**Kick-off: wearable ankle rehabilitation robot**

A start-up working with two rehabilitation clinics needs a parallel ankle rehabilitation robot. It is worn on the lower leg and moves a patient's foot through repeated exercises after a stroke or fracture. The clinics want the first units on patients within four months, and then 20 units a year.

**Motion.** Toes up 20° and down 45°, sole turned in 20° and out 15°, at 5°/s or faster. The robot must not push past these angles. The patient's own ankle must remain the centre of motion.

**Force.** Each drive is rated at 490 N of thrust, for stiff ankles, and is loaded for at most a quarter of the time. The foot support carries 60 N. The therapist sets a lower force limit for each patient. If the controller fails, each drive must still stop by itself below 200 N at its first setting, and within the range.

**Fit.** It goes round a shank up to 120 mm across, below the knee, with at least 10 mm of soft padding all round. It takes a foot up to 240 mm long. The clinics supply padding and straps; the straps are 20 mm wide at the ankle and 25 mm at the forefoot.

**Mass.** No more than 5 kg on the leg.

**Supply and surroundings.** 12 V and 90 W, from a separate control box that another team is building, through one cable. The drives are wiped down and splashed: IP54.

**Cost.** Aim for €6,000 a unit to build, with tooling paid from the same money.

**Making.** We are a general prototype and small-series firm with machining, gear cutting, sheet metal, welding, several kinds of printing and electronics assembly. Regular suppliers do casting, moulding, extrusion, forging and coating.

---

**What the ankle asks**

1. *Load cases.* Rated thrust is 490 N a drive. I limit the motor drivers to 3 A, which gives about 610 N, and size the structure for that. The 60 N foot load acts at most 80 mm ahead of the ankle with the toes up: 4.8 N m.

**How many legs, and where**

2. *Three legs: one at each side of the foot, one at the heel.* Two legs behind the ankle could also pitch and roll the foot, but they can only pitch it by pushing the whole foot along the shin: 100 N of drive force puts 100 N into the joint. With three, the side pair works against the rear leg and the forces can cancel. A fourth leg adds about 1.2 kg and 30 W, which makes 120 W against the 90 W allowed. The three legs leave three freedoms open, and the wearer's ankle holds them, so the robot imposes no axis of its own.

3. *Levers.* The rear joint centre is 108 mm behind the ankle and the side centres are 107 mm out. At 490 N the rear leg gives 490 × 0.108 = 53 N m of pitch with the foot level. At full toes down its lever shrinks to about 83 mm, or 41 N m when it pushes; pulling is limited there to protect fingers.

4. *Stroke.* The rear leg uses 1 to 119 mm, the left 76 to 148 and the right 63 to 138. One 150 mm actuator serves all three.

**A leg short enough to lift the heel**

5. *Motor beside the screw.* The closed leg is 330.5 mm from ball to cross; with the foot level the rear leg is about 413 mm. An in-line motor would add about its 59 mm, leaving 23 mm of heel lift, or about 12°. So the motor hangs beside the tube, and spur gears join the two.

6. *Screw.* Tr10x3 with a bronze nut. At a friction of 0.1, 490 N needs 490 × 4.25 × 0.218 = 455 N mm. A ball screw would run back freely and need a brake. This one nearly locks: 490 N leaves about 18 N mm of back-driving torque, under 1 mN m at the motor, which gear and motor friction should hold. At a friction of 0.05 it would be 125 N mm, or about 6 mN m, so holding isn't shown yet.

7. *Gears and motor.* Stages of 14:32, 12:38 and 12:33 give 19.9:1. The motor then needs 455 / 19.9 = 23 mN m, or about 28 with 93% a mesh, against 32 at 2.5 A; the other 4 allow for drag in seal and bearings. Speed is 6,300 / 19.9 × 3 / 60 = 15.8 mm/s. Three motors at 2.5 A and 12 V take 90 W.

8. *Thrust path.* Two 726 angular contact bearings take 2 kN static against 610 N. The screw's 6.5 mm core, over less than 180 mm, buckles at about 5.5 kN. The ball joints hold 3 kN along the stud.

**Keeping the force within limits**

9. *Measure the whole leg force.* A 1 kN load cell sits between gear case and ball stud. The control box stops at the therapist's limit, 100 N unless raised.

10. *A guard that needs no controller.* Each leg's junction board compares force and stroke with its own settings. Beyond 150 N, or outside the strokes in decision 4, relays brake the motor and leave only the way back open. A ten-turn potentiometer reads the stroke. Limit switches protect the ends of the slide, with 3.5 mm of overrun.

**Holding the shank and the foot**

11. *Ring.* Three arcs with a 150 mm bore open on two hinges and close with one M6 bolt. The hinges are estimated to reach 310 MPa at 610 N a leg, still to be tested. That rules out printed plastic in this section, so the arcs are aluminium 7075-T6. At 490 N the stress is still about 250 MPa, against a long-life fatigue strength of about 160, so the hinges' life has to be worked out and their section thickened if it falls short.

12. *Foot shell.* One piece in PA12, 249 mm long inside. Walls are 7 mm, and 12 mm at the three pivots, where each leg applies 610 × 0.038 = 23 N m; the stress there, with fatigue and creep, is still to be worked out. Filament printing would put its weak layer joints across that pull.

13. *Universal joints.* Each has a cross pin, a king pin and a swivel at the shell. The swivel lets the side joints follow pitch.

**Making 20 a year**

- *Tube:* 60 tubes of 182 mm are 11 m of profile a year, which cannot repay an extrusion die within €6,000 a unit. I bore and mill them from plate, cut the switch channel from outside and close it with a glued lid.
- *Ring arcs, gear cases, yokes:* milled aluminium, with inside corners rounded for the cutter. Casting and moulding lose for the same reason as the die.
- *Rod, pins:* turned, then drilled or milled.
- *Gears:* hobbed. The 12-tooth pinions have a profile shift of 0.3 against undercut.
- *Slider, nose cap, cross block:* milled acetal, as they slide.
- *Shell, socket box and lid:* nylon powder printing, which needs no tool.
- *Gaskets, thrust washers, tube lids, bearing retainers:* laser-cut.
- *Junction boards, limit strips:* etched FR4, soldered.
- *Bought:* motors, screws and nuts, bearings, load cells, ball joints, potentiometers, switches, connectors, seals and fasteners.

**Cables**

- Each leg has its own 4.5 mm six-core cable and plug, so one leg can be changed alone. It runs in a slack bow past the ball joint.
- A socket box behind the ring joins the three legs to one fourteen-pole trunk.
- The load cell's lead lies in a loop, so the gear cover lifts while it is plugged in.

**Assembly and service**

1. Fit the bearings, retainer, motor and screw to the gear base.
2. Glue the lid on the tube, slide in the limit strip and screw the tube to the base.
3. Fit the gears, then the rod with slider and nut, then the nose cap.
4. Add the housing and board. Plug in the cable and load cell, set the zero, run to both switches and then set the guard, before closing the cover.
5. Build the universal joints and fix them through the shell with caps, on epoxy.
6. Pin the legs into the yokes, motors outward.
7. Lower the ring over the ball sockets' flats, bolt it, add the socket box and plug in.

**Check against the brief**

- Toes up 20°, sole in 20° and out 15°: met in single movements, as set in the guards; combined movements are to be tested once the guards are changed as below.
- Toes down 45°: met in a single movement as drawn, but with only about 1 mm of stroke left. What other ankle positions and build tolerances take has to be worked out, and the pivot lowered further if needed. With the heel pivot 55.5 mm up the shell, the rear leg would be fully closed at 43°, and the last 2° take 80 × 0.035 = 3 mm of leg. So the pivot sits 6 mm lower, at 49.5 mm; with the leg then 55° off the heel wall, that gives 6 × cos 55° = 3.4 mm.
- 5°/s: missed near full toes down. 15 mm/s on a 108 mm lever gives about 8°/s, but over the rear leg's last 25 mm inward the box allows only 5 mm/s, or 3 to 4°/s. The sleeve named below lets that limit go.
- 490 N a drive: not shown outward, as 28 of 32 mN m rests on an assumed friction of 0.1. Measure it once the guard is opened up from its first setting, and gear the motor down further if it falls short. Only about 490 × 0.96 = 470 N each when all three push under the 7.2 A cap: will that do for the clinics? Missed inward over the last 25 mm, where the box limits the motor to 0.8 A, about 110 N, until the sleeve is fitted. Motor heating at a quarter duty: to be tested.
- 60 N on the foot: met; 4.8 N m / 0.100 m = 48 N in the rear leg, against a first limit of 100 N.
- Stop below 200 N and within range without the controller: set at 150 N and at each leg's strokes; to be tested, also in combined movements. Two misses are open. With the toes 40° down, these strokes let the sole go about 23° out, so the guards must compare all three strokes together. And no guard feels a finger in the gap named below, until the sleeve covers it. Braking takes about 2 mm, or 2 / 83 rad = 1.4° at full toes down. So each stroke guard adds 2 / 15 = 0.13 s of the leg's speed to its stroke and trips that much sooner, and the box slows each leg into its ends.
- Therapist's force limit: to be tested; the load cells measure the force, and the control box has to act on it.
- Ankle as the centre of motion: to be tested; the legs have no fixed pivot of their own, but the control box must match the three strokes.
- Shank 120 mm with padding: met, 15 mm all round. Height: missed for most adults; the ring's top is about 464 mm above the sole, while the hollow of the knee averages about 440 mm in men and 400 mm in women. Shortening the rear leg by all its spare stroke, 150 − 119 = 31 mm, lowers the ring about 30 mm; will the clinics accept that, still too high for most women and many men? To fit them, the rear leg must close shorter still.
- Foot 240 mm: met, 249 mm inside. Straps: met; slots are 21 mm at the ankle, 28 and 42 mm at the forefoot.
- 5 kg: the budget was 4 kg and I now estimate about 4.6 kg; to be weighed.
- 12 V and one cable: met.
- 90 W: met. Three motors at 2.5 A would take all of it, the boards need up to 1.5 W more, and the 3 A limit alone would allow peaks of 108 W. So the box caps the motors at 7.2 A together, 7.2 × 12 + 1.5 = 88 W in all, for 4% less thrust when all three push.
- IP54: gaskets, rod seal and grommet provided; to be tested.
- €6,000: not costed. Milling instead of dies, brushed motors and bought ball joints serve it.
- Four months: not shown; no part waits for a mould or die, but the sleeve, the tests and clearance for use on patients need a dated plan.

**Trade-offs, and hazards still open**

- The gap between nose cap and rod yoke closes to 4 mm. A finger there does not load the cell, so the box must cut current and speed over the last 25 mm, and hands must keep clear. The rear leg, the only one to close so far, needs a telescopic sleeve over the gap at every stroke. One piece on the yoke would be about 130 mm long, for a gap of up to 4 + 119 = 123 mm, and with the leg closed it would end about 18 mm below the motor, a new trap. So the sleeve's stages, its fixing and its room at the heel have to be worked out.
- The guard's trimmers can be opened to 590 N, so their setting needs control: seal them once set, and prove 150 N again before each new patient.
- There is no holding brake; friction has to hold each leg. Test that at 490 N, and add motor brakes if a leg creeps. Without power, the wearer gets free by opening the foot straps.
- The metal ring and thick pivot walls cost mass.

**Open points**

- The model that follows has neither the sleeve, the shorter rear leg nor guards that compare all three strokes yet.
- All three hold up its release.

design.py (build123d, millimetres) builds the pieces and their assembly, and ends with product, the parts list, where each made piece names the folder of its shop programs. Its other words: bodies: what moves as one, the first standing still; joins: how the copies of a body hold; joints: a tree, each at 0 in the pose drawn; loops: pins that close a linkage; couples: gears, screws, belts and cables; followers: pushed along until they touch; cables: drawn only; order: each copy with the way it comes from, and how far; show: about six seconds of the product at work; stands: false if it is held, hung or bolted down; mounted: what a wall, door or bench holds; carries: the load of its use; yearly: how many are made in a year; spec: the ratings, loads, sizes and flows of such a product; drives: what moves each axis; tools: tool points with their payload. Part 1 of 2:

FILE: design.py
"""Wearable three-leg parallel ankle rehabilitation robot: shank ring, three screw actuators, foot shell."""
import math
from functools import cache

from build123d import *


# ---- Shank ring: origin at its centre
RING_BORE_R, RING_R, RING_H = 75, 86, 19
BOSS_R, BOSS_D, BOSS_ROOT_D, LAND_W = 97, 17, 18.6, 25
SEAT_R, SEAT_PLAY = 95, 0.1  # a slot in each boss takes the flats of its ball socket and keeps it upright
SHANK_HOLE, SHANK_HEAD_D, SHANK_HEAD_R = 8.4, 14.5, 79.8  # the socket's bolt, sunk in the bore
HINGE_ANGLE, KNUCKLE_R, KNUCKLE_BLEND = 30, 9.5, 6
HINGE_R = RING_BORE_R + KNUCKLE_R
TONGUE_H, TONGUE_FILLET, HINGE_PLAY, HINGE_PIN_D, HINGE_PIN_L = 10, 1, 0.15, 8, 18
TONGUE_L, SLOT_L = KNUCKLE_R + TONGUE_FILLET + 0.2, KNUCKLE_R + 0.5  # from the pin
HINGE_SEAT, TONGUE_HOLE = HINGE_PIN_D - 0.02, HINGE_PIN_D + 0.05  # a plain dowel, pressed into both lugs and free in the tongue
LUG_W, LUG_TIP, LUG_BLEND, BOLT_Y, BOLT_HOLE = 12, 112, 10, 102, 6.6
PAD_W, PAD_BLEND = 58, 6

# ---- Socket box behind the pad, in the ring's frame
BOX_X0, BOX_X1, BOX_BACK, BOX_Z, BOX_TOP, BOX_WALL, BOX_R = 10, 70, 117, -21, -4, 2, 2.5
BOX_LID_T, BOX_EARS, BOX_EAR_D, BOX_EAR_H = 1.5, [(15, BOSS_R - 2), (63, BOSS_R - 2)], 6, 9
LID_SCREW_D, LID_SCREW_L, LID_PILOT, LID_HOLE = 2.2, 6.5, 1.7, 2.6
TAB_T, TAB_SCREWS, TAB_THREAD = 6, [(16, 3), (24, 3)], 8.5  # its screws' x and z
PORT_Y, PORT_Z, TRUNK_X, REAR_PORT_X = 105, -13.5, 35, 51
LEG_SOCKET, TRUNK_SOCKET = (9, 8, 7), (12, 11, 9)  # thread, flats and bore
LEG_PINS = [(1.8, a) for a in range(0, 360, 60)]  # radius and angle
TRUNK_PINS = [(3.4, a) for a in range(0, 360, 36)] + [(1.3, a) for a in range(45, 360, 90)]
SOCKET_RIM, SOCKET_OUT, SOCKET_IN, SOCKET_DEPTH, CUP_L, SOCKET_NUT_T = 1, 3.5, 6.5, 8, 2.5, 2
PLUG_BODY_L, PLUG_RELIEF_L, LATCH = 16, 7, 0.3

# ---- Angle ball joint, ball 16, M8: origin at the ball's centre
BALL_D, CUP_D, SHANK_D, SHANK_L, STUD_NECK = 16, 24, 16, 36, 20
SHANK_FLATS, FLATS_L, BALL_THREAD, SHANK_THREAD, STUD_THREAD = 13, 3, 8, 17, 10
MOUTH_D, MOUTH_Z = 19, -11.5  # the socket's collar round the stud
BALL_R = SEAT_R + SHANK_L
BALL_TILT = 15  # about the socket's own axis

# ---- Actuator: z along the screw, 0 at the motor's face, +x toward the motor
STROKE, OVERRUN = 150, 3.5  # between the limit switches; each brakes the motor, which runs 2 beyond it
MOTOR_X, MOTOR_D, MOTOR_L = 35, 37, 59
MOTOR_PILOT, MOTOR_SHAFT, MOTOR_SCREWS = 13, 3.17, [(MOTOR_X, 12.5), (MOTOR_X, -12.5)]  # motor face
CASE_R, CASE_NOSE, CASE_CORNER, CASE_WALL, DRAFT = 20, 24.5, 6, 3, 1
FLOOR_Z, BASE_TOP, HOUSING_Z, HOUSING_TOP, COVER_Z, COVER_TOP = 4.5, 15.5, 16, 33.5, 34, 48
BASE_DRAFT = 0.7
DECK_Z, LEDGE_Z, ROOF_Z, LIP_Z, LIP_T = 18.5, 26, 45.5, 32.5, 1.5
GASKET_T, RIM_W, POST_R, POCKET_R = 0.6, 0.9, 3.6, 3.2  # the screws clamp the rims, which leave the gaskets 0.5
EYE_D, EYE_FLATS, EYE_TOP, EYE_CHAMFER = 18, 15, 64, 2
GAUGE_THREAD, GAUGE_END, GAUGE_BOSS_D, GAUGE_LEAD_D = 10, 40, 16, 1.6  # the lug is a load cell, screwed into the cover's roof, with its lead through its stud
BALL_Z = EYE_TOP + STUD_NECK
CASE_SCREWS = [(-16, 13.5), (-16, -13.5), (46, 9.5), (46, -9.5)]
LEDGES = [(2, 13.4), (35, -13.4), (2, -13.4), (35, 13.4)]  # two tapped, two with dowels
DOWEL_D, DOWEL_L, DOWEL_SEAT, DOWEL_HOLE = 2.5, 12, 2.48, 2.55  # they hold the board, and so the sensor gears, to centre
MOTOR_LEADS, LIMIT_LEADS = [(47, 2.3), (47, -2.3)], [(-18, y) for y in (2.3, 0, -2.3)]
DUCTS, DUCT_SIZE, DUCT_R, DUCT_WALL = [(-18.1, 0), (47.2, 0)], (6, 11.4), 2, 0.9  # they pass a three-pole XH plug and wall its leads off from the gears
NOTCH_W, CABLE_D, WIRE_D = 7, 4.5, 1.4  # the cable leaves the cover by a notch in its seam
CABLE_Z = COVER_Z + NOTCH_W / 2
M3_HOLE, M3_SINK, M3_HEAD_SEAT = 3.4, 6.8, 6
COLLAR_T, COLLAR_L, CHEEK_X, TUBE_PLAY = 2.2, 16, -15, 0.15  # the collar's cheeks end short of the tube's narrow side
TUBE_R, TUBE_NOSE, TUBE_FLAT, TUBE_TOP = 14, 22, 9, -13
TUBE_END = -195
TUBE_BORE_R, CHANNEL_W, TUBE_SCREWS = 11.7, 9.4, [(-12.5, 7.8), (-12.5, -7.8)]  # the channel keys the slider and houses the limit strip
TUBE_LID_W, TUBE_LID_T, TUBE_LID_PLAY = 12.7, 1, 0.3  # the channel is milled from outside and closed by a flush lid, as no extrusion die pays at this number
TUBE_SCREW_Z, TUBE_THREAD, CASE_THREAD, RETAINER_THREAD = 1, 12.5, 9, 7.5
CAP_H, CAP_PROUD, ROD_D = 10, 0.3, 20
CAP_END = TUBE_END - CAP_H
CAP_BORE, CAP_HEAD_SEAT, SEAL_Z, SEAL_GROOVE_D, SEAL_GROOVE_W = 20.2, 2, TUBE_END - 5, 22.5, 2
BEARING_D, BEARING_W, JOURNAL_D, SHOULDER_D = 19, 6, 6, 15  # two 726 angular contact bearings
RETAINER_T, RETAINER_R, RETAINER_BORE, RETAINER_LOBE = 2, 10.5, 16, 4.3
RETAINER_SCREWS = [(0, 12.3), (0, -12.3)]
RETAINER_Z = FLOOR_Z - RETAINER_T
BEARING_Z = RETAINER_Z - 2 * BEARING_W
SCREW_D, SCREW_LEAD, SCREW_END, TAIL_D = 10, 3, -197, 2.5  # Tr10x3
THREAD_TOP = BEARING_Z - 3  # above it a plain collar bears all round on the inner ring
NUT_D, NUT_FLATS, NUT_L, NUT_NOSE, ROD_THREAD = 19, 17, 13, 18, 16  # lead nut with an M16x1 nose
SLIDER_R, SLIDER_L, SLIDER_FLOOR, SLIDER_BORE = 11.55, 12, 3, NUT_D + 0.3
CAM_R, RAMP_L, RAMP_ANGLE = 12.2, 3.2, 30
SLIDER_KEY_W, RELIEF_D, RELIEF_X = CHANNEL_W - 0.25, 3.2, -11
HORN_D, HORN_L, HORN_FLATS = 18.5, SLIDER_FLOOR + 0.1, 14  # the rod's flatted end keys it to the slider, and the nut seats on it metal to metal
ROD_BORE, PLUG_Z, PLUG_L = 15, 10, 6
ROD_Z = TUBE_TOP - OVERRUN - NUT_L  # top of the rod, drawn in
SLIDER_Z = ROD_Z - HORN_L
GUIDE_TOP = SLIDER_Z - STROKE - OVERRUN  # the cap's guide sleeve is the outer stop

# ---- Gears: module, pinion teeth, wheel teeth
FIRST, SECOND, THIRD, SENSOR = (0.5, 14, 32), (0.6, 12, 38), (0.8, 12, 33), (0.4, 12, 78)
SHIFT, BACKLASH = 0.3, 0.04
LOW_Z, LOW_TOP, HIGH_Z, HIGH_TOP, END_FLOAT = 5, 10.5, 11, 15.3, 0.15
SENSOR_Z, SENSOR_W, SENSOR_PLAY = 19, 2.6, 0.05  # the mesh bears 0.15 either way; dowels and bush leave 0.13
GEAR_PIN_D, GEAR_PIN_L, GEAR_PIN_SEAT, GEAR_PIN_GUIDE, GEAR_BORE = 3, 18, 2.98, 3.05, 3.08
SECOND_SEAT, THIRD_SEAT, LIGHT_PRESS, PRESS = 5.5, 7, 0.03, 0.04
TAIL_HOLE = 8.5  # the housing lifts off over the sensor pinion
KEY_W, KEY_L, KEY_Z, OUTPUT_HUB_D = 2, 6, 3.5, 9.5
THIRD_ANGLE = -12


def apart(stage):
    return stage[0] * (stage[1] + stage[2]) / 2


def polar(r, degrees, about=(0, 0)):
    return about[0] + r * math.cos(math.radians(degrees)), about[1] + r * math.sin(math.radians(degrees))


def heading(a, b):
    return math.degrees(math.atan2(b[1] - a[1], b[0] - a[0]))


MOTOR_AT, POT_AT = (MOTOR_X, 0), (apart(SENSOR) + SENSOR_PLAY, 0)
THIRD_AT = polar(apart(THIRD), THIRD_ANGLE)
SPAN = math.dist(THIRD_AT, MOTOR_AT)
SPREAD = math.degrees(math.acos((apart(SECOND) ** 2 + SPAN**2 - apart(FIRST) ** 2) / (2 * apart(SECOND) * SPAN)))
SECOND_AT = polar(apart(SECOND), heading(THIRD_AT, MOTOR_AT) + SPREAD, THIRD_AT)

# ---- Boards
STRIP_T, STRIP_W, STRIP_X = 0.8, 13, -19.85  # wider than the duct above it, so the gear base and the nose cap hold it endwise
STRIP_L = TUBE_TOP - TUBE_END - 0.4
STRIP_SLOT_T, STRIP_SLOT_W = STRIP_T + 0.2, STRIP_W + 0.4
SWITCH_L, SWITCH_W, SWITCH_H, SWITCH_PITCH, SWITCH_HOLE = 12.8, 5.8, 6.3, 5.08, 1.2
BUTTON_X, BUTTON_H, CAM_REACH = 2.6, 2.2, 1.5  # a switch changes over after 0.8 of its 2.2; the cam gives 1.65, and all tolerances take 0.6
STRIP_Z = (TUBE_TOP + TUBE_END) / 2
# Along the strip from its middle, downward: where each switch stands, and its turn
SWITCHES = [(STRIP_Z - (SLIDER_Z + SLIDER_L - CAM_REACH) + BUTTON_X, 180), (STRIP_Z - (SLIDER_Z - STROKE + CAM_REACH) - BUTTON_X, 0)]
STRIP_PADS = [(SWITCHES[0][0] + 20, y) for y in (3, 0, -3)]
BOARD_T, BOARD_X0, BOARD_X1, BOARD_W, BOARD_R, BOARD_HOLE = 1.6, -11.5, 41.5, 33, 3, 3.2
BOARD_TOP = LEDGE_Z + BOARD_T
POT_D, POT_L, POT_BUSH_D, POT_BUSH_L, POT_HOLE = 12.7, 17, 6.35, 5.5, 6.4
PLUG_IN, PLUG_LIMIT, PLUG_GAUGE, PLUG_POT, PLUG_MOTOR = (20, 11.3), (-7.2, -9.7), (18, -12), (30, 0), (37.5, 0)

# ---- Universal joint: origin at the cross, z along the rod or king pin, y along the cross pins, +x outward
YOKE_D, YOKE_TOP, YOKE_SHOULDER, EAR_R, EAR_ROOT = 39, 37.5, 25, 10.5, 14.5
YOKE_GAP, YOKE_ROOF, FORK_R = 28, 25, 5
CLOSING = 36  # the fork's roof is bevelled toward the shell, so that the joint, with its leg spun square to it, closes further than the limit switches let that leg run
ROD_SEAT_Z, ROD_SEAT_D, ROD_PIN_Z, ROD_PIN_D, ROD_PIN_L = 26.5, 20.1, 32, 6, 35
KEY_HOLE = 16  # through the socket's floor, to the king screw
HUB_D, HUB_END, HUB_SHOULDER, TINE_R, TINE_ROOT = 32, -35, -27, 8.5, -17
HUB_GAP, HUB_ROOF, TINE_FLAT, GREASE_X, GREASE_D = 19, -19.5, 14, -29, 3
BEVEL = TINE_FLAT + 0.5
KING_D, PIN_PLAY, KING_HEAD_D, KING_HEAD_H = 6, 0.05, 13, 3.5
CROSS_T, CROSS_PLAY = 16, 0.3
CROSS_PIN_D, CROSS_PIN_L, EAR_HOLE, BLOCK_HOLE = 12, 36, 12.08, 11.94  # one pin through both ears; the king pin passes through it
PIN_SLOT = (2, 1)  # in line with the king pin's hole, to turn the pin by
SWIVEL_D, SWIVEL_PLAY, SWIVEL_FLOAT, FLANGE_D, FLANGE_T, WASHER_T = 14, 0.07, 0.25, 28, 2, 1
SPIGOT_D, SPIGOT_L, SPIGOT_FLATS, SPIGOT_PLAY, END_WASHER = 18, 7, 16, 0.3, (18, 6.4, 1.6)
SWIVEL_CAP_T, BEDDING, M6_HOLE, M6_SINK = 3, 0.2, 6.6, 13.5  # the cap lies flush in the wall, on epoxy that takes up the print's tolerance
ROD_L = ROD_Z - (CAP_END - OVERRUN - 0.5) + YOKE_TOP - ROD_SEAT_Z  # at the inner stop the yoke is 0.5 off the cap
SHORTEST_LEG = BALL_Z - (ROD_Z - ROD_L) + ROD_SEAT_Z

# ---- Foot shell: origin under the side pivots, toes toward -y
SHELL_L, HEEL_Y, HEEL_HALF, HEEL_R = 263.35, 85, 64, 53
WAIST_Y, WAIST_R, FLARE, TOE_R, TOE_SWEEP, TOE_FRONT_R = -50, 120, 9, 50, 10, 130
SHELL_WALL, SOLE_T, SOLE_FILLET, RIM_FILLET = 7, 6, 7, 2.5
SIDE_PAD, HEEL_PAD, PAD_R, HEEL_WEDGE = 5, 3, 64, 5  # the wall grows outward toward the pivots, and the sole downward toward the heel
PIVOT_WALL = SHELL_WALL + SIDE_PAD  # a boss brings the heel to the same
HEEL_H, TOE_H = 90, 15
RIM = [(80, HEEL_H), (68, 83), (57, 67), (44, 52), (25, 43), (0, 38), (-28, 31), (-58, 24), (-90, 18), (-120, TOE_H)]
SIDE_PIVOT_Z = 21
HEEL_PIVOT_Z = 49.5  # low enough for the rear leg to take the toes 45 degrees down
ANKLE = (0, 20, 75)  # the wearer's
LOOP_Y, LOOP_Z, LOOP_L, LOOP_H, LOOP_LEAN, LOOP_T, LOOP_SLOT = 15, 45, 30, 28, 14, 5, (21, 5)
FLAP_Y, FLAP_L, FLAP_Z, FLAP_R, FLAP_CURL, FLAP_T, FLAP_SLOT = -84, 60, 15, 32, 84, 6.6, (42, 14)
FLAP_BLEND, FLAP_CORNER, FLAP_BAR = 11, 7, 7
ARCH_Y, ARCH_Z, ARCH_L, ARCH_H, ARCH_LEAN, ARCH_SLOT = -90, 17, 58, 22, 9, (28, 3.5)
TOE_Y = HEEL_Y - SHELL_L
STAND_OFF = FLANGE_T + WASHER_T - HUB_END

# ---- Pose
RING_Z = 466.5
FOOT = Pos(7, -38, 6.1) * Rot(0, 2, 10.5)
LEG_ANGLES = {"left": 0, "right": 180, "rear": 90}  # the wearer's sides
LEG_TWIST = 3

UP, DOWN = (Align.CENTER, Align.CENTER, Align.MIN), (Align.CENTER, Align.CENTER, Align.MAX)


# ================================================================ Sketches and features that pieces share
def disc(d, z0, z1, at=((0, 0),), mode=Mode.ADD):
    """Upright cylinders from z0 to z1."""
    with Locations(*[(x, y, min(z0, z1)) for x, y in at]):
        Cylinder(d / 2, abs(z1 - z0), align=UP, mode=mode)


def bore(d, z0, z1, at=((0, 0),)):
    disc(d, z0, z1, at, Mode.SUBTRACT)


def countersink(z, at):
    with Locations(*[(x, y, z) for x, y in at]):
        Cone(0, M3_SINK / 2, M3_SINK / 2, align=DOWN, mode=Mode.SUBTRACT)


def lead_in(d, z, way, size=0.4, at=((0, 0),)):
    """Chamfer at the mouth of an upright bore that opens up (1) or down (-1)."""
    with Locations(*[Pos(x, y, z) * Rot(0 if way > 0 else 180, 0, 0) for x, y in at]):
        Cone(d / 2, d / 2 + size, size, align=DOWN, mode=Mode.SUBTRACT)


def layer(sketch, z0, z1, mode=Mode.ADD):
    extrude(Plane.XY.offset(z0) * sketch, amount=z1 - z0, dir=(0, 0, 1), mode=mode)


@cache
def half_section(*points):
    """A turned piece's section from its (radius, z) corners."""
    with BuildSketch(Plane.XZ) as section:
        with BuildLine():
            Polyline(*points, close=True)
        make_face()
    return section.sketch


@cache
def flatted(d, across):
    with BuildSketch() as outline:
        Circle(d / 2)
        Rectangle(d, across, mode=Mode.INTERSECT)
    return outline.sketch


@cache
def case_outline(inset=0.0):
    r, nose = CASE_R - inset, CASE_NOSE - inset
    with BuildSketch() as outline:
        with BuildLine():
            Polyline((MOTOR_X, r), (-nose, r), (-nose, -r), (MOTOR_X, -r))
            ThreePointArc((MOTOR_X, -r), (MOTOR_X + r, 0), (MOTOR_X, r))
        make_face()
        fillet(outline.vertices().group_by(Axis.X)[0], CASE_CORNER - inset)
    return outline.sketch


@cache
def chamber(inset=0.0, ledges=False):
    """The room inside the gear case, round its screw posts."""
    post = 2 * (POST_R + inset)
    with BuildSketch() as room:
        add(case_outline(CASE_WALL + inset))
        for x, y in CASE_SCREWS[:2]:
            with Locations((x - 6, y + math.copysign(6, y))):
                RectangleRounded(post + 12, post + 12, post / 2, mode=Mode.SUBTRACT)
        posts = [(p, heading(MOTOR_AT, p)) for p in CASE_SCREWS[2:]] + [(p, math.copysign(90, p[1])) for p in LEDGES if ledges]
        for p, outward in posts:
            with Locations(polar(5, outward, p)):
                SlotCenterToCenter(10, post, rotation=outward, mode=Mode.SUBTRACT)
        offset(amount=-POCKET_R)  # in and out again rounds the corners for the cutter
        offset(amount=POCKET_R)
    return room.sketch


@cache
def ducts():
    with BuildSketch() as slots:
        with Locations(*DUCTS):
            RectangleRounded(*DUCT_SIZE, DUCT_R)
    return slots.sketch


@cache
def gear_chamber():
    """The chamber between the two ducts' walls."""
    with BuildSketch() as room:
        add(chamber())
        with Locations(*[(x + math.copysign(5, x), y) for x, y in DUCTS]):
            Rectangle(DUCT_SIZE[0] + 2 * DUCT_WALL + 10, 2 * CASE_SCREWS[2][1] + 2, mode=Mode.SUBTRACT)
        offset(amount=-POCKET_R)
        offset(amount=POCKET_R)
        with Locations(*TUBE_SCREWS):
            Circle(POCKET_R)
    return room.sketch


@cache
def drop_outline(grow=0.0, corner=2.0):
    """The outer tube's section: a circle drawn out to a narrow flat."""
    reach = math.hypot(TUBE_NOSE, TUBE_FLAT)
    normal = heading((0, 0), (-TUBE_NOSE, TUBE_FLAT)) - math.degrees(math.acos(TUBE_R / reach))
    r = TUBE_R + grow
    x, y = polar(r, normal)
    flat = (r + TUBE_NOSE * math.cos(math.radians(normal))) / math.sin(math.radians(normal))
    with BuildSketch() as outline:
        with BuildLine():
            Polyline((x, y), (-TUBE_NOSE, flat), (-TUBE_NOSE, -flat), (x, -y))
            ThreePointArc((x, -y), (r, 0), (x, y))
        make_face()
        fillet(outline.vertices().group_by(Axis.X)[0], corner)
    return outline.sketch


@cache
def collar_outline():
    """The tube's section with a cheek on each side."""
    with BuildSketch() as outline:
        add(drop_outline(COLLAR_T))
        with Locations((CHEEK_X, 0)):
            Rectangle(TUBE_NOSE, 2 * CASE_R, align=(Align.MAX, Align.CENTER), mode=Mode.SUBTRACT)
        add(drop_outline())
        offset(amount=POCKET_R)  # out and in again rounds the corners for the cutter
        offset(amount=-POCKET_R)
    return outline.sketch


@cache
def tube_seat():
    with BuildSketch() as seat:
        add(drop_outline(TUBE_PLAY))
        with Locations((CHEEK_X + 1, 0)):
            Rectangle(TUBE_NOSE, 2 * CASE_R, align=(Align.MAX, Align.CENTER))
    return seat.sketch


@cache
def tube_hollow():
    """The bore, the channel, the limit strip's slot and the lid's rebate. The buttons press the strip against the back of its slot."""
    with BuildSketch() as hollow:
        Circle(TUBE_BORE_R)
        for x, size in ((-TUBE_NOSE, (TUBE_NOSE, CHANNEL_W)), (STRIP_X, (STRIP_SLOT_T, STRIP_SLOT_W)), (-TUBE_NOSE, (TUBE_LID_T, TUBE_LID_W + TUBE_LID_PLAY))):
            with Locations((x, 0)):
                Rectangle(*size, align=(Align.MIN, Align.CENTER))
    return hollow.sketch


@cache
def retainer_outline(grow=0.0):
    r, lobe, reach = RETAINER_R + grow, RETAINER_LOBE + grow, math.hypot(*RETAINER_SCREWS[0])
    turn, spread = heading((0, 0), RETAINER_SCREWS[0]), math.degrees(math.acos((r - lobe) / reach))
    with BuildSketch() as outline:
        with BuildLine():
            for at, a in zip(RETAINER_SCREWS, (turn, turn + 180)):
                Line(polar(r, a - spread), polar(lobe, a - spread, at))
                ThreePointArc(*[polar(lobe, a + k * spread, at) for k in (-1, 0, 1)])
                Line(polar(lobe, a + spread, at), polar(r, a + spread))
                ThreePointArc(polar(r, a + spread), polar(r, a + 90), polar(r, a + 180 - spread))
        make_face()
    return outline.sketch


def tip_radius(module, teeth, shift):
    return module * (teeth / 2 + 1 + shift)


@cache
def toothed(module, teeth, shift):
    """Involute teeth of 20 degrees, one of them on +x."""
    alpha = math.radians(20)
    pitch, tip = module * teeth / 2, tip_radius(module, teeth, shift)
    base, root = pitch * math.cos(alpha), tip - 2.25 * module
    thick = module * (math.pi / 2 + 2 * shift * math.tan(alpha)) - BACKLASH

    def half(r):
        roll = math.acos(min(base / r, 1))
        return math.degrees(thick / (2 * pitch) + math.tan(alpha) - alpha - math.tan(roll) + roll)

    start, step = max(base, root), 360 / teeth
    flank = (start, (start + tip) / 2, tip)
    with BuildSketch() as gear:
        with BuildLine():
            for k in range(teeth):
                for side in (-1, 1):
                    ThreePointArc(*[polar(r, k * step + side * half(r)) for r in flank])
                    if start > root:
                        Line(*[polar(r, k * step + side * half(start)) for r in (root, start)])
                Line(polar(tip, k * step - half(tip)), polar(tip, k * step + half(tip)))
                Line(polar(root, k * step + half(start)), polar(root, (k + 1) * step - half(start)))
        make_face()
    return gear.sketch


def pinion(stage):
    return stage[0], stage[1], SHIFT


def wheel(stage):
    return stage[0], stage[2], -SHIFT


# ================================================================ Shank ring
@cache
def ring_sector(start, end):
    with BuildSketch() as sector:
        with BuildLine():
            for r in (RING_BORE_R, RING_R):
                CenterArc((0, 0), r, start, end - start)
            for a in (start, end):
                Line(polar(RING_BORE_R, a), polar(RING_R, a))
        make_face()
    return sector.sketch


HINGES = [polar(HINGE_R, HINGE_ANGLE), polar(HINGE_R, 180 - HINGE_ANGLE)]
AT_HINGE = Rot(0, 0, HINGE_ANGLE) * Pos(HINGE_R, 0, 0)  # y along the ring, toward the rear arc


def socket_seat(angle):
    """The slot for a ball socket's flats, and the counterbored hole for its bolt."""
    with Locations(Rot(0, 0, angle) * Rot(0, 90, 0)):
        Cylinder(SHANK_HOLE / 2, BOSS_R, align=UP, mode=Mode.SUBTRACT)
        Cylinder(SHANK_HEAD_D / 2, SHANK_HEAD_R, align=UP, mode=Mode.SUBTRACT)
        with Locations((0, 0, SEAT_R)):
            Box(2 * RING_H, SHANK_FLATS + SEAT_PLAY, BOSS_R, align=UP, mode=Mode.SUBTRACT)


@cache
def rear_arc_plan():
    with BuildSketch() as plan:
        add(ring_sector(HINGE_ANGLE, 180 - HINGE_ANGLE))
        with Locations(*HINGES):
            Circle(KNUCKLE_R)
        with Locations((0, BOSS_R)):
            Rectangle(PAD_W, BOSS_R - RING_BORE_R - 1, align=(Align.CENTER, Align.MAX))
        fillet(plan.vertices().group_by(Axis.Y)[-1], 3)
        for side in (1, -1):
            fillet(plan.vertices().sort_by_distance((side * PAD_W / 2, RING_BORE_R, 0))[0], PAD_BLEND)
            fillet(plan.vertices().sort_by_distance((*polar(RING_R, 90 + side * (85 - HINGE_ANGLE)), 0))[0], KNUCKLE_BLEND)
    return plan.sketch


def make_rear_arc():
    h = RING_H / 2
    with BuildPart() as slot:
        with Locations(AT_HINGE * Pos(0, SLOT_L, 0)):
            Box(40, 30, TONGUE_H + 2 * HINGE_PLAY, align=(Align.CENTER, Align.MAX, Align.CENTER))
        mirror(about=Plane.YZ)
    with BuildPart() as arc:
        layer(rear_arc_plan(), -h, h)
        add(slot.part, mode=Mode.SUBTRACT)
        bore(HINGE_SEAT, -h, h, HINGES)
        socket_seat(90)
        with Locations(*[Pos(x, BOSS_R, z) * Rot(-90, 0, 0) for x, z in TAB_SCREWS]):
            Cylinder(1.5, TAB_THREAD, align=DOWN, mode=Mode.SUBTRACT)
    return arc.part


@cache
def side_arc_plan():
    """With a flat land for the boss to stand on."""
    land = 2 * heading((0, 0), (RING_R, LAND_W / 2))
    with BuildSketch() as plan:
        add(ring_sector(-90, HINGE_ANGLE))
        with Locations(HINGES[0]):
            Circle(KNUCKLE_R)
        Polygon(polar(RING_R, -land), (RING_R, -LAND_W / 2), (RING_R, LAND_W / 2), polar(RING_R, land), (RING_BORE_R + 1, 0), align=None)
        with Locations((0, -LUG_TIP)):
            Rectangle(LUG_W, LUG_TIP - RING_BORE_R - 2, align=(Align.MIN, Align.MIN))
        fillet(plan.vertices().sort_by_distance((LUG_W, -RING_R, 0))[0], LUG_BLEND)
        fillet(plan.vertices().sort_by_distance((*polar(RING_R, HINGE_ANGLE - 5), 0))[0], KNUCKLE_BLEND)
        fillet(plan.vertices().group_by(Axis.Y)[0].sort_by(Axis.X)[1], 2)
        chamfer(plan.vertices().group_by(Axis.Y)[0].sort_by(Axis.X)[0], 0.8)
    return plan.sketch


def make_side_arc():
    h = RING_H / 2
    with BuildPart() as steps:
        with Locations(*[AT_HINGE * Pos(0, 15 - TONGUE_L, side * (TONGUE_H / 2 + 5)) for side in (1, -1)]):
            Box(40, 30, 10)
        fillet(steps.edges().filter_by(Axis(AT_HINGE.position, AT_HINGE.x_axis.direction)), TONGUE_FILLET)
    with BuildPart() as arc:
        layer(side_arc_plan(), -h, h)
        add(steps.part, mode=Mode.SUBTRACT)
        bore(TONGUE_HOLE, -h, h, HINGES[:1])
        with Locations(Pos(BOSS_R, 0, 0) * Rot(0, 90, 0)):
            Cone(BOSS_ROOT_D / 2, BOSS_D / 2, BOSS_R - RING_R, align=DOWN)
        socket_seat(0)
        with Locations(Pos(0, -BOLT_Y, 0) * Rot(0, 90, 0)):
            Cylinder(BOLT_HOLE / 2, 2 * LUG_W, align=UP, mode=Mode.SUBTRACT)
    return arc.part


# ================================================================ Socket box
# Each socket's place on the box's outer face, z pointing out of the wall
PORTS = {
    "left": Plane((BOX_X1, PORT_Y, PORT_Z), x_dir=(0, 1, 0), z_dir=(1, 0, 0)),
    "right": Plane((BOX_X0, PORT_Y, PORT_Z), x_dir=(0, -1, 0), z_dir=(-1, 0, 0)),
    "rear": Plane((REAR_PORT_X, BOX_BACK, PORT_Z), x_dir=(-1, 0, 0), z_dir=(0, 1, 0)),
}
TRUNK_PORT = Plane((TRUNK_X, BOX_BACK, PORT_Z), x_dir=(-1, 0, 0), z_dir=(0, 1, 0))


@cache
def box_plan(inset=0.0):
    with BuildSketch() as plan:
        with Locations(((BOX_X0 + BOX_X1) / 2, (BOSS_R + BOX_BACK) / 2)):
            RectangleRounded(BOX_X1 - BOX_X0 - 2 * inset, BOX_BACK - BOSS_R - 2 * inset, BOX_R - inset)
    return plan.sketch


@cache
def box_ears():
    with BuildSketch() as ears:
        with Locations(*BOX_EARS):
            Circle(BOX_EAR_D / 2)
            Rectangle(BOX_EAR_D, BOX_EAR_D / 2, align=(Align.CENTER, Align.MIN))
    return ears.sketch


def make_socket_box():
    """Open below, where the sockets go in ready wired; its tab is screwed to the ring's pad."""
    xs, z = [x for x, _ in TAB_SCREWS], TAB_SCREWS[0][1]
    with BuildSketch(Plane.XZ.offset(-BOSS_R)) as tab:
        with Locations((sum(xs) / 2, z + 4)):
            Rectangle(xs[1] - xs[0] + 8, z + 5 - BOX_TOP, align=(Align.CENTER, Align.MAX))
        fillet(tab.vertices().group_by(Axis.Y)[-1], BOX_R)
        with Locations(*TAB_SCREWS):
            Circle(M3_HOLE / 2, mode=Mode.SUBTRACT)
    with BuildPart() as box:
        layer(box_plan(), BOX_Z, BOX_TOP)
        layer(box_ears(), BOX_Z, BOX_Z + BOX_EAR_H)
        extrude(tab.sketch, amount=-TAB_T)
        layer(box_plan(BOX_WALL), BOX_Z, BOX_TOP - BOX_WALL, Mode.SUBTRACT)
        bore(LID_PILOT, BOX_Z, BOX_Z + BOX_EAR_H, BOX_EARS)
        for port, (d, flats, _) in [(TRUNK_PORT, TRUNK_SOCKET), *[(port, LEG_SOCKET) for port in PORTS.values()]]:
            extrude(port * flatted(d + 0.3, flats + 0.3), amount=-BOX_WALL, mode=Mode.SUBTRACT)
    return box.part


def make_box_lid():
    with BuildPart() as lid:
        layer(box_plan(), BOX_Z - BOX_LID_T, BOX_Z)
        layer(box_ears(), BOX_Z - BOX_LID_T, BOX_Z)
        bore(LID_HOLE, BOX_Z - BOX_LID_T, BOX_Z, BOX_EARS)
    return lid.part


# ================================================================ Foot shell
@cache
def shell_plan(inset=0.0, padded=False):
    flare, sweep = math.tan(math.radians(FLARE)), math.tan(math.radians(TOE_SWEEP))
    tip = TOE_Y - TOE_FRONT_R * (math.hypot(1, sweep) - 1)
    widest = (HEEL_HALF + (WAIST_Y - tip) * flare) / (1 + flare * sweep)
    side, heel, heel_r = (SIDE_PAD, HEEL_PAD, PAD_R) if padded else (0, 0, HEEL_R)
    corners = [(HEEL_HALF + side, HEEL_Y + heel, heel_r), (HEEL_HALF + side, WAIST_Y - side / flare, WAIST_R), (widest, tip + widest * sweep, TOE_R), (0, tip, TOE_FRONT_R)]
    with BuildSketch() as plan:
        Polygon(*[(-x, y) for x, y, _ in corners], *[(x, y) for x, y, _ in corners[-2::-1]], align=None)
        for _, y, r in corners:
            fillet([v for v in plan.vertices() if abs(v.Y - y) < 1e-6], r)
        if inset:
            offset(amount=-inset)
    return plan.sketch


def strap_flap():
    """The slotted ear that curls over the forefoot; x outward from the wall's outer face, y along the wall."""
    centre = (-FLAP_R - (SHELL_WALL - FLAP_T) / 2, FLAP_Z)
    outer, inner, half, foot = FLAP_R, FLAP_R - FLAP_T, FLAP_L / 2, TOE_H - 1.5
    with BuildSketch(Plane.XZ) as curl:
        with BuildLine():
            for r in (outer, inner):
                CenterArc(centre, r, 0, FLAP_CURL)
                Line(polar(r, 0, centre), (centre[0] + r, SOLE_T))
            Line((centre[0] + outer, SOLE_T), (centre[0] + inner, SOLE_T))
            Line(polar(outer, FLAP_CURL, centre), polar(inner, FLAP_CURL, centre))
        make_face()
    with BuildSketch(Plane.YZ) as side:
        toe = -half - FLAP_BLEND - 1
        Polygon((toe, 0), (half, 0), (half, HEEL_H), (-half, HEEL_H), (-half, foot), (toe, foot), align=None)
        fillet(side.vertices().sort_by_distance((-half, foot, 0))[0], FLAP_BLEND)
    slot_angle = FLAP_CURL - math.degrees((FLAP_BAR + FLAP_SLOT[1] / 2) / (outer - FLAP_T / 2))
    (x, z), (dx, dz) = polar(inner - 3, slot_angle, centre), polar(1, slot_angle)
    with BuildSketch(Plane((x, 0, z), x_dir=(0, 1, 0), z_dir=(dx, 0, dz))) as slot:
        RectangleRounded(*FLAP_SLOT, 2)
    with BuildPart() as flap:
        extrude(curl.sketch, amount=FLAP_L, both=True)
        extrude(side.sketch, amount=2 * FLAP_R, both=True, mode=Mode.INTERSECT)
        fillet([e for e in flap.edges() if abs(e.length - FLAP_T) < 1e-4 and e.center().Z > FLAP_Z + inner / 2], FLAP_CORNER)
        fillet([e for f in flap.faces().sort_by(SortBy.AREA)[-2:] for e in f.edges() if e.center().Z > FLAP_Z + 1], RIM_FILLET)
        extrude(slot.sketch, amount=FLAP_T + 6, mode=Mode.SUBTRACT)
    return flap.part


def strap_loop():
    """The small ear for the ankle strap, flat in the y-z plane."""
    with BuildSketch(Plane.YZ) as ear:
        RectangleRounded(LOOP_L, LOOP_H, 9)
        with Locations((0, LOOP_H / 2 - 5 - LOOP_SLOT[1] / 2)):
            SlotOverall(*LOOP_SLOT, mode=Mode.SUBTRACT)
    with BuildPart() as loop:
        extrude(ear.sketch, amount=LOOP_T / 2, both=True)
        fillet([e for f in loop.faces().filter_by(Axis.X) for e in f.outer_wire().edges()], 1.5)
    return loop.part


def strap_arch():
    """The low slotted bar that anchors the forefoot strap, flat in the y-z plane."""
    with BuildSketch(Plane.YZ) as ear:
        Ellipse(ARCH_L / 2, ARCH_H / 2)
        with Locations((0, 1 + ARCH_SLOT[1] / 2)):
            SlotOverall(*ARCH_SLOT, mode=Mode.SUBTRACT)
    with BuildPart() as arch:
        extrude(ear.sketch, amount=LOOP_T / 2, both=True)
        fillet([e for f in arch.faces().filter_by(Axis.X) for e in f.outer_wire().edges()], 1.2)
    return arch.part


def on_flare(y):
    """The outer face of the wall where it widens toward the toes."""
    return Pos(HEEL_HALF + (WAIST_Y - y) * math.tan(math.radians(FLARE)), y, 0) * Rot(0, 0, FLARE)


# Each pivot on the shell's outer face, z pointing out of the wall
PIVOTS = {
    "left": Plane((HEEL_HALF + SIDE_PAD, 0, SIDE_PIVOT_Z), z_dir=(1, 0, 0)),
    "right": Plane((-HEEL_HALF - SIDE_PAD, 0, SIDE_PIVOT_Z), z_dir=(-1, 0, 0)),
    "rear": Plane((0, HEEL_Y + SIDE_PAD, HEEL_PIVOT_Z), z_dir=(0, 1, 0)),
}


def make_foot_shell():
    with BuildPart() as hollow:
        layer(shell_plan(SHELL_WALL), SOLE_T, HEEL_H + 5)
        fillet(hollow.edges().group_by(Axis.Z)[0], SOLE_FILLET)
    with BuildSketch(Plane.YZ) as side:
        with BuildLine():
            Spline(*RIM, tangents=((-1, 0), (-1, 0)), tangent_scalars=(1, 1))
            Polyline(RIM[-1], (TOE_Y - 5, TOE_H), (TOE_Y - 5, 0), (HEEL_Y + 5, -HEEL_WEDGE), (HEEL_Y + 5, HEEL_H), RIM[0])
        make_face()
    with BuildPart() as flap:
        add(on_flare(FLAP_Y) * strap_flap())
        layer(shell_plan(0.1), 0, HEEL_H, Mode.INTERSECT)
    loop = Pos(HEEL_HALF - SHELL_WALL / 2, LOOP_Y, LOOP_Z) * Rot(LOOP_LEAN, 0, 0) * strap_loop()
    arch = on_flare(ARCH_Y) * Pos(-SHELL_WALL / 2, 0, ARCH_Z) * Rot(ARCH_LEAN, 0, 0) * strap_arch()
    with BuildPart() as shell:
        layer(shell_plan(padded=True), -HEEL_WEDGE - 1, HEEL_H + 2)
        add(hollow.part, mode=Mode.SUBTRACT)
        extrude(side.sketch, amount=2 * HEEL_HALF, both=True, mode=Mode.INTERSECT)
        rim = [f for f in shell.faces() if f.center().Z > TOE_H - 1 and f.normal_at().Z > 0.1 and f.bounding_box().min.Z > TOE_H - 1]
        edges = [e for f in rim for e in f.edges()]
        fillet([e for e in edges if sum(e.is_same(other) for other in edges) == 1], RIM_FILLET)
        fillet(shell.faces().sort_by(Axis.Z)[0].edges(), 1.5)
        add([loop, loop.mirror(Plane.YZ), flap.part.mirror(Plane.YZ), arch])
        with Locations(PIVOTS["rear"].location):
            Cone(HUB_D / 2 + SIDE_PAD, HUB_D / 2, SIDE_PAD, align=DOWN)
        for pivot in PIVOTS.values():
            extrude(pivot * flatted(SPIGOT_D + SPIGOT_PLAY, SPIGOT_FLATS + SPIGOT_PLAY), amount=-PIVOT_WALL, mode=Mode.SUBTRACT)
            with Locations(pivot.location * Pos(0, 0, SWIVEL_CAP_T + BEDDING - PIVOT_WALL)):
                Cylinder(FLANGE_D / 2 + BEDDING, SWIVEL_CAP_T + SOLE_FILLET, align=DOWN, mode=Mode.SUBTRACT)
    return shell.part


# ================================================================ Gear case
def make_gear_base():
    with BuildPart() as base:
        layer(case_outline(DRAFT), 0, FLOOR_Z)
        loft([Pos(0, 0, FLOOR_Z) * case_outline(BASE_DRAFT), Pos(0, 0, BASE_TOP) * case_outline()], ruled=True)
        layer(collar_outline(), -COLLAR_L, 0)
        layer(tube_seat(), -COLLAR_L, TUBE_TOP, Mode.SUBTRACT)
        layer(chamber(-RIM_W), BASE_TOP, HOUSING_Z)
        layer(gear_chamber(), FLOOR_Z, HOUSING_Z, Mode.SUBTRACT)
        layer(retainer_outline(0.2), RETAINER_Z, FLOOR_Z, Mode.SUBTRACT)
        bore(BEARING_D, BEARING_Z, RETAINER_Z)
        lead_in(BEARING_D, RETAINER_Z, 1)
        bore(SHOULDER_D, TUBE_TOP, BEARING_Z)
        bore(3, RETAINER_Z - RETAINER_THREAD, RETAINER_Z, RETAINER_SCREWS)
        bore(M3_HOLE, TUBE_TOP, FLOOR_Z, TUBE_SCREWS)
        bore(M3_HEAD_SEAT, TUBE_SCREW_Z, FLOOR_Z, TUBE_SCREWS)
        bore(MOTOR_PILOT, 0, FLOOR_Z, [MOTOR_AT])
        lead_in(MOTOR_PILOT, 0, -1, at=[MOTOR_AT])
        bore(M3_HOLE, 0, FLOOR_Z, MOTOR_SCREWS)
        countersink(FLOOR_Z, MOTOR_SCREWS)
        bore(GEAR_PIN_SEAT, 0, FLOOR_Z, [SECOND_AT, THIRD_AT])
        layer(ducts(), TUBE_TOP, HOUSING_Z, Mode.SUBTRACT)
        bore(3, BASE_TOP - CASE_THREAD, BASE_TOP, CASE_SCREWS)
    return base.part


def make_gear_housing():
    with BuildPart() as housing:
        layer(case_outline(), HOUSING_Z, HOUSING_TOP)
        layer(chamber(-RIM_W), HOUSING_TOP, COVER_Z)
        layer(chamber(), LEDGE_Z, COVER_Z, Mode.SUBTRACT)
        layer(chamber(ledges=True), DECK_Z, LEDGE_Z, Mode.SUBTRACT)
        bore(M3_HOLE, HOUSING_Z, HOUSING_TOP, CASE_SCREWS)
        bore(3, HOUSING_Z, LEDGE_Z, LEDGES[:2])
        bore(DOWEL_SEAT, HOUSING_Z, LEDGE_Z, LEDGES[2:])
        bore(GEAR_PIN_GUIDE, HOUSING_Z, DECK_Z, [SECOND_AT, THIRD_AT])
        bore(TAIL_HOLE, HOUSING_Z, DECK_Z)
        layer(ducts(), HOUSING_Z, DECK_Z, Mode.SUBTRACT)
    return housing.part


def make_gear_cover():
    with BuildPart() as cover:
        loft([Pos(0, 0, COVER_Z) * case_outline(), Pos(0, 0, COVER_TOP) * case_outline(DRAFT)], ruled=True)
        layer(chamber(0.1), LIP_Z, COVER_Z)
        layer(chamber(LIP_T), LIP_Z, ROOF_Z, Mode.SUBTRACT)
        disc(GAUGE_BOSS_D, GAUGE_END, ROOF_Z)
        bore(GAUGE_THREAD, GAUGE_END, COVER_TOP)
        with Locations((-CASE_NOSE, 0, COVER_Z + NOTCH_W)):
            Box(4 * CASE_WALL, NOTCH_W, 2 * NOTCH_W, align=DOWN, mode=Mode.SUBTRACT)
        bore(M3_HOLE, COVER_Z, COVER_TOP, CASE_SCREWS)
        countersink(COVER_TOP, CASE_SCREWS)
    return cover.part


def make_case_gasket():
    with BuildPart() as gasket:
        layer(case_outline(0.1), 0, GASKET_T)
        layer(chamber(-RIM_W - 0.15), 0, GASKET_T, Mode.SUBTRACT)
        bore(M3_HOLE, 0, GASKET_T, CASE_SCREWS)
    return gasket.part


def make_bearing_retainer():
    with BuildPart() as retainer:
        layer(retainer_outline(), 0, RETAINER_T)
        bore(RETAINER_BORE, 0, RETAINER_T)
        bore(M3_HOLE, 0, RETAINER_T, RETAINER_SCREWS)
        countersink(RETAINER_T, RETAINER_SCREWS)
    return retainer.part


# ================================================================ Gears, each about its own axis, at its height in the case
CLUSTER_Z, CLUSTER_TOP = FLOOR_Z + END_FLOAT, HOUSING_Z - END_FLOAT
SHAFT_BORE = 3.15  # a press fit on the motor's 1/8 inch shaft
POT_BORE, POT_FLAT = 3.1, 1.2  # a press fit on the potentiometer's flatted 1/8 inch shaft


def plain_gear(teeth, z0, z1, hole):
    with BuildPart() as gear:
        layer(toothed(*teeth), z0, z1)
        bore(hole, z0, z1)
    return gear.part


def make_motor_pinion():
    return plain_gear(pinion(FIRST), LOW_Z, HIGH_Z, SHAFT_BORE)


def make_first_wheel():
    return plain_gear(wheel(FIRST), LOW_Z + 1, LOW_TOP, SECOND_SEAT)


def make_second_pinion():
    with BuildPart() as gear:
        layer(toothed(*pinion(SECOND)), LOW_TOP, CLUSTER_TOP)
        disc(SECOND_SEAT + LIGHT_PRESS, CLUSTER_Z, LOW_TOP)
        chamfer(gear.edges().group_by(Axis.Z)[0], 0.3)
        bore(GEAR_BORE, CLUSTER_Z, CLUSTER_TOP)
    return gear.part


def make_second_wheel():
    return plain_gear(wheel(SECOND), HIGH_Z, HIGH_TOP, THIRD_SEAT)


def make_third_pinion():
    with BuildPart() as gear:
        layer(toothed(*pinion(THIRD)), CLUSTER_Z, HIGH_Z)
        disc(THIRD_SEAT + PRESS, HIGH_Z, CLUSTER_TOP)
        chamfer(gear.edges().group_by(Axis.Z)[-1], 0.3)
        bore(GEAR_BORE, CLUSTER_Z, CLUSTER_TOP)
    return gear.part


KEYWAY_TO, HUB_KEYWAY_W = JOURNAL_D / 2 + 1, KEY_W + 0.04


def make_output_gear():
    with BuildPart() as gear:
        layer(toothed(*wheel(THIRD)), LOW_Z, LOW_TOP)
        disc(OUTPUT_HUB_D, RETAINER_Z, LOW_Z)
        bore(JOURNAL_D, RETAINER_Z, LOW_TOP)
        with Locations((KEYWAY_TO / 2, 0, RETAINER_Z)):  # DIN 6885 keyway
            Box(KEYWAY_TO, HUB_KEYWAY_W, LOW_TOP - RETAINER_Z, align=UP, mode=Mode.SUBTRACT)
    return gear.part


def make_sensor_pinion():
    return plain_gear(pinion(SENSOR), SENSOR_Z - 0.2, SENSOR_Z + SENSOR_W + 0.4, TAIL_D)


@cache
def one_flat(d):
    with BuildSketch() as outline:
        Circle(d / 2)
        with Locations((POT_FLAT + d / 2, 0)):
            Rectangle(d, d, mode=Mode.SUBTRACT)
    return outline.sketch


def make_sensor_wheel():
    with BuildPart() as gear:
        layer(toothed(*wheel(SENSOR)), SENSOR_Z, SENSOR_Z + SENSOR_W)
        layer(one_flat(POT_BORE), SENSOR_Z, SENSOR_Z + SENSOR_W, Mode.SUBTRACT)
    return gear.part


# ================================================================ Tube, nut and rod
def make_outer_tube():
    with BuildPart() as tube:
        layer(drop_outline(), TUBE_END, TUBE_TOP)
        layer(tube_hollow(), TUBE_END, TUBE_TOP, Mode.SUBTRACT)
        bore(3, TUBE_TOP - TUBE_THREAD, TUBE_TOP, TUBE_SCREWS)
        bore(3, TUBE_END, TUBE_END + TUBE_THREAD, TUBE_SCREWS)
        lead_in(2 * TUBE_BORE_R, TUBE_END, -1)
    return tube.part


def make_tube_lid():
    """Its ends are dressed flush with the tube's once it is glued."""
    with BuildPart() as lid:
        Box(TUBE_TOP - TUBE_END, TUBE_LID_W, TUBE_LID_T, align=UP)
    return lid.part


GUIDE_D = 2 * SLIDER_R


def make_nose_cap():
    with BuildPart() as cap:
        layer(drop_outline(CAP_PROUD), CAP_END, TUBE_END)
        disc(GUIDE_D, TUBE_END, GUIDE_TOP)
        chamfer(cap.edges().group_by(Axis.Z)[-1], 0.4)
        bore(CAP_BORE, CAP_END, GUIDE_TOP)
        bore(SEAL_GROOVE_D, SEAL_Z - SEAL_GROOVE_W / 2, SEAL_Z + SEAL_GROOVE_W / 2)
        bore(M3_HOLE, CAP_END, TUBE_END, TUBE_SCREWS)
        bore(M3_HEAD_SEAT, CAP_END, CAP_END + CAP_HEAD_SEAT, TUBE_SCREWS)
    return cap.part


@cache
def slider_outline():
    """With a key that runs in the tube's channel, relieved at its root."""
    with BuildSketch() as outline:
        Circle(SLIDER_R)
        Rectangle(CAM_R, SLIDER_KEY_W, align=(Align.MAX, Align.CENTER))
        with Locations(*[(RELIEF_X, side * (SLIDER_KEY_W + RELIEF_D) / 2) for side in (1, -1)]):
            Circle(RELIEF_D / 2, mode=Mode.SUBTRACT)
    return outline.sketch


@cache
def slider_window():
    """The floor's opening for the rod's flatted end and the nut's nose."""
    with BuildSketch() as window:
        add(flatted(HORN_D + 0.5, HORN_FLATS + 0.15))
        fillet(window.vertices().filter_by(lambda v: abs(v.Y) > 1), 1.5)
        Circle(ROD_THREAD / 2 + 0.1)
    return window.sketch


def ramp_reach(depth):
    return CAM_R + (depth - RAMP_L) * math.tan(math.radians(RAMP_ANGLE))


def make_slider():
    """Its key keeps the rod from turning, and is ramped at both ends to work the limit switches; the rest of its lower face is the outer stop. z = 0 on the rod's shoulder."""
    end, middle = ramp_reach(0), ramp_reach(SLIDER_L / 2)
    with BuildPart() as slider:
        layer(slider_outline(), 0, SLIDER_L)
        extrude(half_section((CAM_R, 0), (-end, 0), (-middle, SLIDER_L / 2), (-end, SLIDER_L), (CAM_R, SLIDER_L)), amount=CAM_R, both=True, mode=Mode.INTERSECT)
        bore(SLIDER_BORE, SLIDER_FLOOR, SLIDER_L)
        layer(slider_window(), 0, SLIDER_FLOOR, Mode.SUBTRACT)
    return slider.part


ROD_PIN_UP, ROD_THREAD_L, PLUG_D = ROD_PIN_Z - ROD_SEAT_Z, NUT_NOSE + 2, 16


def cross_hole(d, z, length=60):
    with Locations(Pos(0, 0, z) * Rot(90, 0, 0)):
        Cylinder(d / 2, length, mode=Mode.SUBTRACT)

def make_rod():
    """z = 0 at its lower end."""
    with BuildPart() as rod:
        disc(ROD_D, 0, ROD_L - HORN_L)
        chamfer(rod.edges().group_by(Axis.Z)[0], 0.6)
        layer(flatted(HORN_D, HORN_FLATS), ROD_L - HORN_L, ROD_L)
        bore(ROD_BORE, 0, ROD_L)
        bore(ROD_THREAD, ROD_L - ROD_THREAD_L, ROD_L)
        bore(PLUG_D, 0, PLUG_Z + PLUG_L)
        cross_hole(ROD_PIN_D + 0.05, ROD_PIN_UP)
    return rod.part


def make_rod_plug():
    """Seals the rod; it sits against a shoulder above the pin."""
    with BuildPart() as plug:
        disc(PLUG_D - 0.05, 0, PLUG_L)
        chamfer(plug.edges().filter_by(GeomType.CIRCLE), 0.4)
    return plug.part


# ================================================================ Boards
def make_limit_strip():
    with BuildPart() as strip:
        Box(STRIP_L, STRIP_W, STRIP_T, align=UP)
        bore(SWITCH_HOLE, 0, STRIP_T, [(x + k * SWITCH_PITCH, 0) for x, _ in SWITCHES for k in (-1, 0, 1)])
    return strip.part


def make_junction_board():
    with BuildSketch() as outline:
        with Locations(((BOARD_X0 + BOARD_X1) / 2, 0)):
            RectangleRounded(BOARD_X1 - BOARD_X0, BOARD_W, BOARD_R)
    with BuildPart() as board:
        layer(outline.sketch, 0, BOARD_T)
        bore(BOARD_HOLE, 0, BOARD_T, LEDGES[:2])
        bore(DOWEL_HOLE, 0, BOARD_T, LEDGES[2:])
        bore(POT_HOLE, 0, BOARD_T, [POT_AT])
    return board.part


# ================================================================ Universal joint
@cache
def rod_yoke_side():
    """Seen along the cross pins."""
    r = YOKE_D / 2 + 1
    with BuildSketch() as side:
        with BuildLine():
            Polyline((EAR_R, 0), (EAR_R, EAR_ROOT), (r, YOKE_SHOULDER + 1), (r, YOKE_TOP + 1), (-r, YOKE_TOP + 1), (-r, YOKE_SHOULDER + 1), (-EAR_R, EAR_ROOT), (-EAR_R, 0))
            ThreePointArc((-EAR_R, 0), (0, -EAR_R), (EAR_R, 0))
        make_face()
        fillet([v for v in side.vertices() if abs(v.Y - EAR_ROOT) < 1e-6], 7)
    return side.sketch


def make_rod_yoke():
    with BuildSketch(Plane.YZ) as fork:
        RectangleRounded(YOKE_GAP, 2 * YOKE_ROOF, FORK_R)
    with BuildSketch(Plane.YZ.rotated((0, CLOSING, 0))) as bevel:
        RectangleRounded(YOKE_GAP, 2 * BEVEL, FORK_R)
    with BuildPart() as yoke:
        disc(YOKE_D, -EAR_R - 1, YOKE_TOP)
        chamfer(yoke.edges().group_by(Axis.Z)[-1], 0.5)
        extrude(Plane.XZ * rod_yoke_side(), amount=YOKE_D, both=True, mode=Mode.INTERSECT)
        for cut in (fork, bevel):
            extrude(cut.sketch, amount=YOKE_D, both=True, mode=Mode.SUBTRACT)
        bore(ROD_SEAT_D, ROD_SEAT_Z, YOKE_TOP)
        lead_in(ROD_SEAT_D, YOKE_TOP, 1, 0.5)
        bore(KEY_HOLE, 0, ROD_SEAT_Z)
        cross_hole(ROD_PIN_D, ROD_PIN_Z)
        cross_hole(EAR_HOLE, 0)
    return yoke.part


@cache
def foot_yoke_plan():
    """Seen along the king pin."""
    r = HUB_D / 2 + 1
    with BuildSketch() as plan:
        with BuildLine():
            Polyline((0, TINE_R), (TINE_ROOT, TINE_R), (HUB_SHOULDER - 1, r), (HUB_END - 1, r), (HUB_END - 1, -r), (HUB_SHOULDER - 1, -r), (TINE_ROOT, -TINE_R), (0, -TINE_R))
            ThreePointArc((0, -TINE_R), (TINE_R, 0), (0, TINE_R))
        make_face()
        fillet([v for v in plan.vertices() if abs(v.X - TINE_ROOT) < 1e-6], 7)
    return plan.sketch


def make_foot_yoke():
    with BuildSketch(Plane.XZ) as fork:
        RectangleRounded(-2 * HUB_ROOF, HUB_GAP, FORK_R)
    with BuildPart() as yoke:
        with Locations(Pos(HUB_END, 0, 0) * Rot(0, 90, 0)):
            Cylinder(HUB_D / 2, TINE_R + 1 - HUB_END, align=UP)
            Cylinder(SWIVEL_D / 2, -HUB_END, align=UP, mode=Mode.SUBTRACT)
        chamfer(yoke.faces().sort_by(Axis.X)[0].edges(), 0.5)
        layer(foot_yoke_plan(), -TINE_FLAT, TINE_FLAT, Mode.INTERSECT)
        extrude(fork.sketch, amount=HUB_D, both=True, mode=Mode.SUBTRACT)
        with Locations(Pos(HUB_ROOF, 0, 0) * Rot(0, 90, 0)):
            Cylinder(END_WASHER[0] / 2 + 0.25, FORK_R, align=UP, mode=Mode.SUBTRACT)
        bore(KING_D, -HUB_D, HUB_D)
        bore(GREASE_D, 0, HUB_D, [(GREASE_X, 0)])
    return yoke.part


CROSS_W, CROSS_H = YOKE_GAP - CROSS_PLAY, HUB_GAP - CROSS_PLAY


@cache
def cross_outline():
    with BuildSketch() as outline:
        RectangleRounded(CROSS_T, CROSS_W, 2)
    return outline.sketch


def make_cross_block():
    with BuildPart() as block:
        layer(cross_outline(), -CROSS_H / 2, CROSS_H / 2)
        bore(KING_D, -CROSS_H, CROSS_H)
        cross_hole(BLOCK_HOLE, 0)
    return block.part


KING_L, KING_THREAD = 2 * TINE_FLAT, 9.5  # head and screw tie the tines together, so both carry the leg
KING_HOLE = KING_D + 0.2
JOURNAL_END = STAND_OFF + HUB_ROOF + SWIVEL_FLOAT


def stepped(*steps):
    """Section of a turned piece from its (diameter, start, end) steps, with both ends chamfered."""
    points = [(d / 2, z) for d, *ends in steps for z in ends]
    (r0, z0), (r1, z1) = points[0], points[-1]
    return [(0, z0), (r0 - 0.4, z0), (r0, z0 + 0.4), *points[1:-1], (r1, z1 - 0.4), (r1 - 0.4, z1), (0, z1)]


KING_SECTION = stepped((KING_HEAD_D, -KING_HEAD_H, 0), (KING_D - PIN_PLAY, 0, KING_L))
CROSS_SECTION = stepped((CROSS_PIN_D, -CROSS_PIN_L / 2, CROSS_PIN_L / 2))
SWIVEL_SECTION = stepped((SPIGOT_D, -SPIGOT_L, 0), (FLANGE_D, 0, FLANGE_T), (SWIVEL_D - SWIVEL_PLAY, FLANGE_T, JOURNAL_END))
SWIVEL_CAP_SECTION = stepped((FLANGE_D, 0, SWIVEL_CAP_T), (SPIGOT_FLATS, SWIVEL_CAP_T, PIVOT_WALL - SPIGOT_L))


def make_king_pin():
    with BuildPart() as pin:
        revolve(half_section(*KING_SECTION))
        bore(4, KING_L - KING_THREAD, KING_L)
    return pin.part


def make_cross_pin():
    with BuildPart() as pin:
        revolve(half_section(*CROSS_SECTION))
        cross_hole(KING_HOLE, 0)
        with Locations((0, 0, CROSS_PIN_L / 2)):
            Box(PIN_SLOT[0], CROSS_PIN_D, PIN_SLOT[1], align=DOWN, mode=Mode.SUBTRACT)
    return pin.part


def make_swivel_pin():
    """A stub axle that makes a rigid spool with its cap; z = 0 on the wall, in which its flats key it."""
    with BuildPart() as pin:
        revolve(half_section(*SWIVEL_SECTION))
        with Locations(*[(0, side * (SPIGOT_FLATS / 2 + 1), 0) for side in (1, -1)]):
            Box(SPIGOT_D, 2, SPIGOT_L, align=DOWN, mode=Mode.SUBTRACT)
        bore(6, -SPIGOT_L, JOURNAL_END)
    return pin.part


def make_swivel_cap():
    """Its hub seats on the swivel pin's spigot, so the screw's pull passes through no plastic, and the two flanges bear the leg's moment; z = 0 on its free face."""
    with BuildPart() as cap:
        revolve(half_section(*SWIVEL_CAP_SECTION))
        bore(M6_HOLE, 0, PIVOT_WALL - SPIGOT_L)
        Cone(M6_SINK / 2, 0, M6_SINK / 2, align=UP, mode=Mode.SUBTRACT)
    return cap.part


def make_thrust_washer():
    with BuildPart() as washer:
        disc(FLANGE_D, 0, WASHER_T)
        bore(SWIVEL_D + 0.4, 0, WASHER_T)
    return washer.part


# ================================================================ Bought parts
@cache
def screw(d, length, head, key):
    """head: the (radius, z) corners of its head, from the shank up."""
    with BuildPart() as part:
        top = head[-1][1]
        revolve(half_section((0, -length), (d / 2 - 0.1 * d, -length), (d / 2, 0.1 * d - length), *head, (0, top)))
        with BuildSketch(Plane.XY.offset(top)):
            RegularPolygon(key / 2, 6, major_radius=False)
        extrude(amount=-0.45 * d, mode=Mode.SUBTRACT)
    return part.part
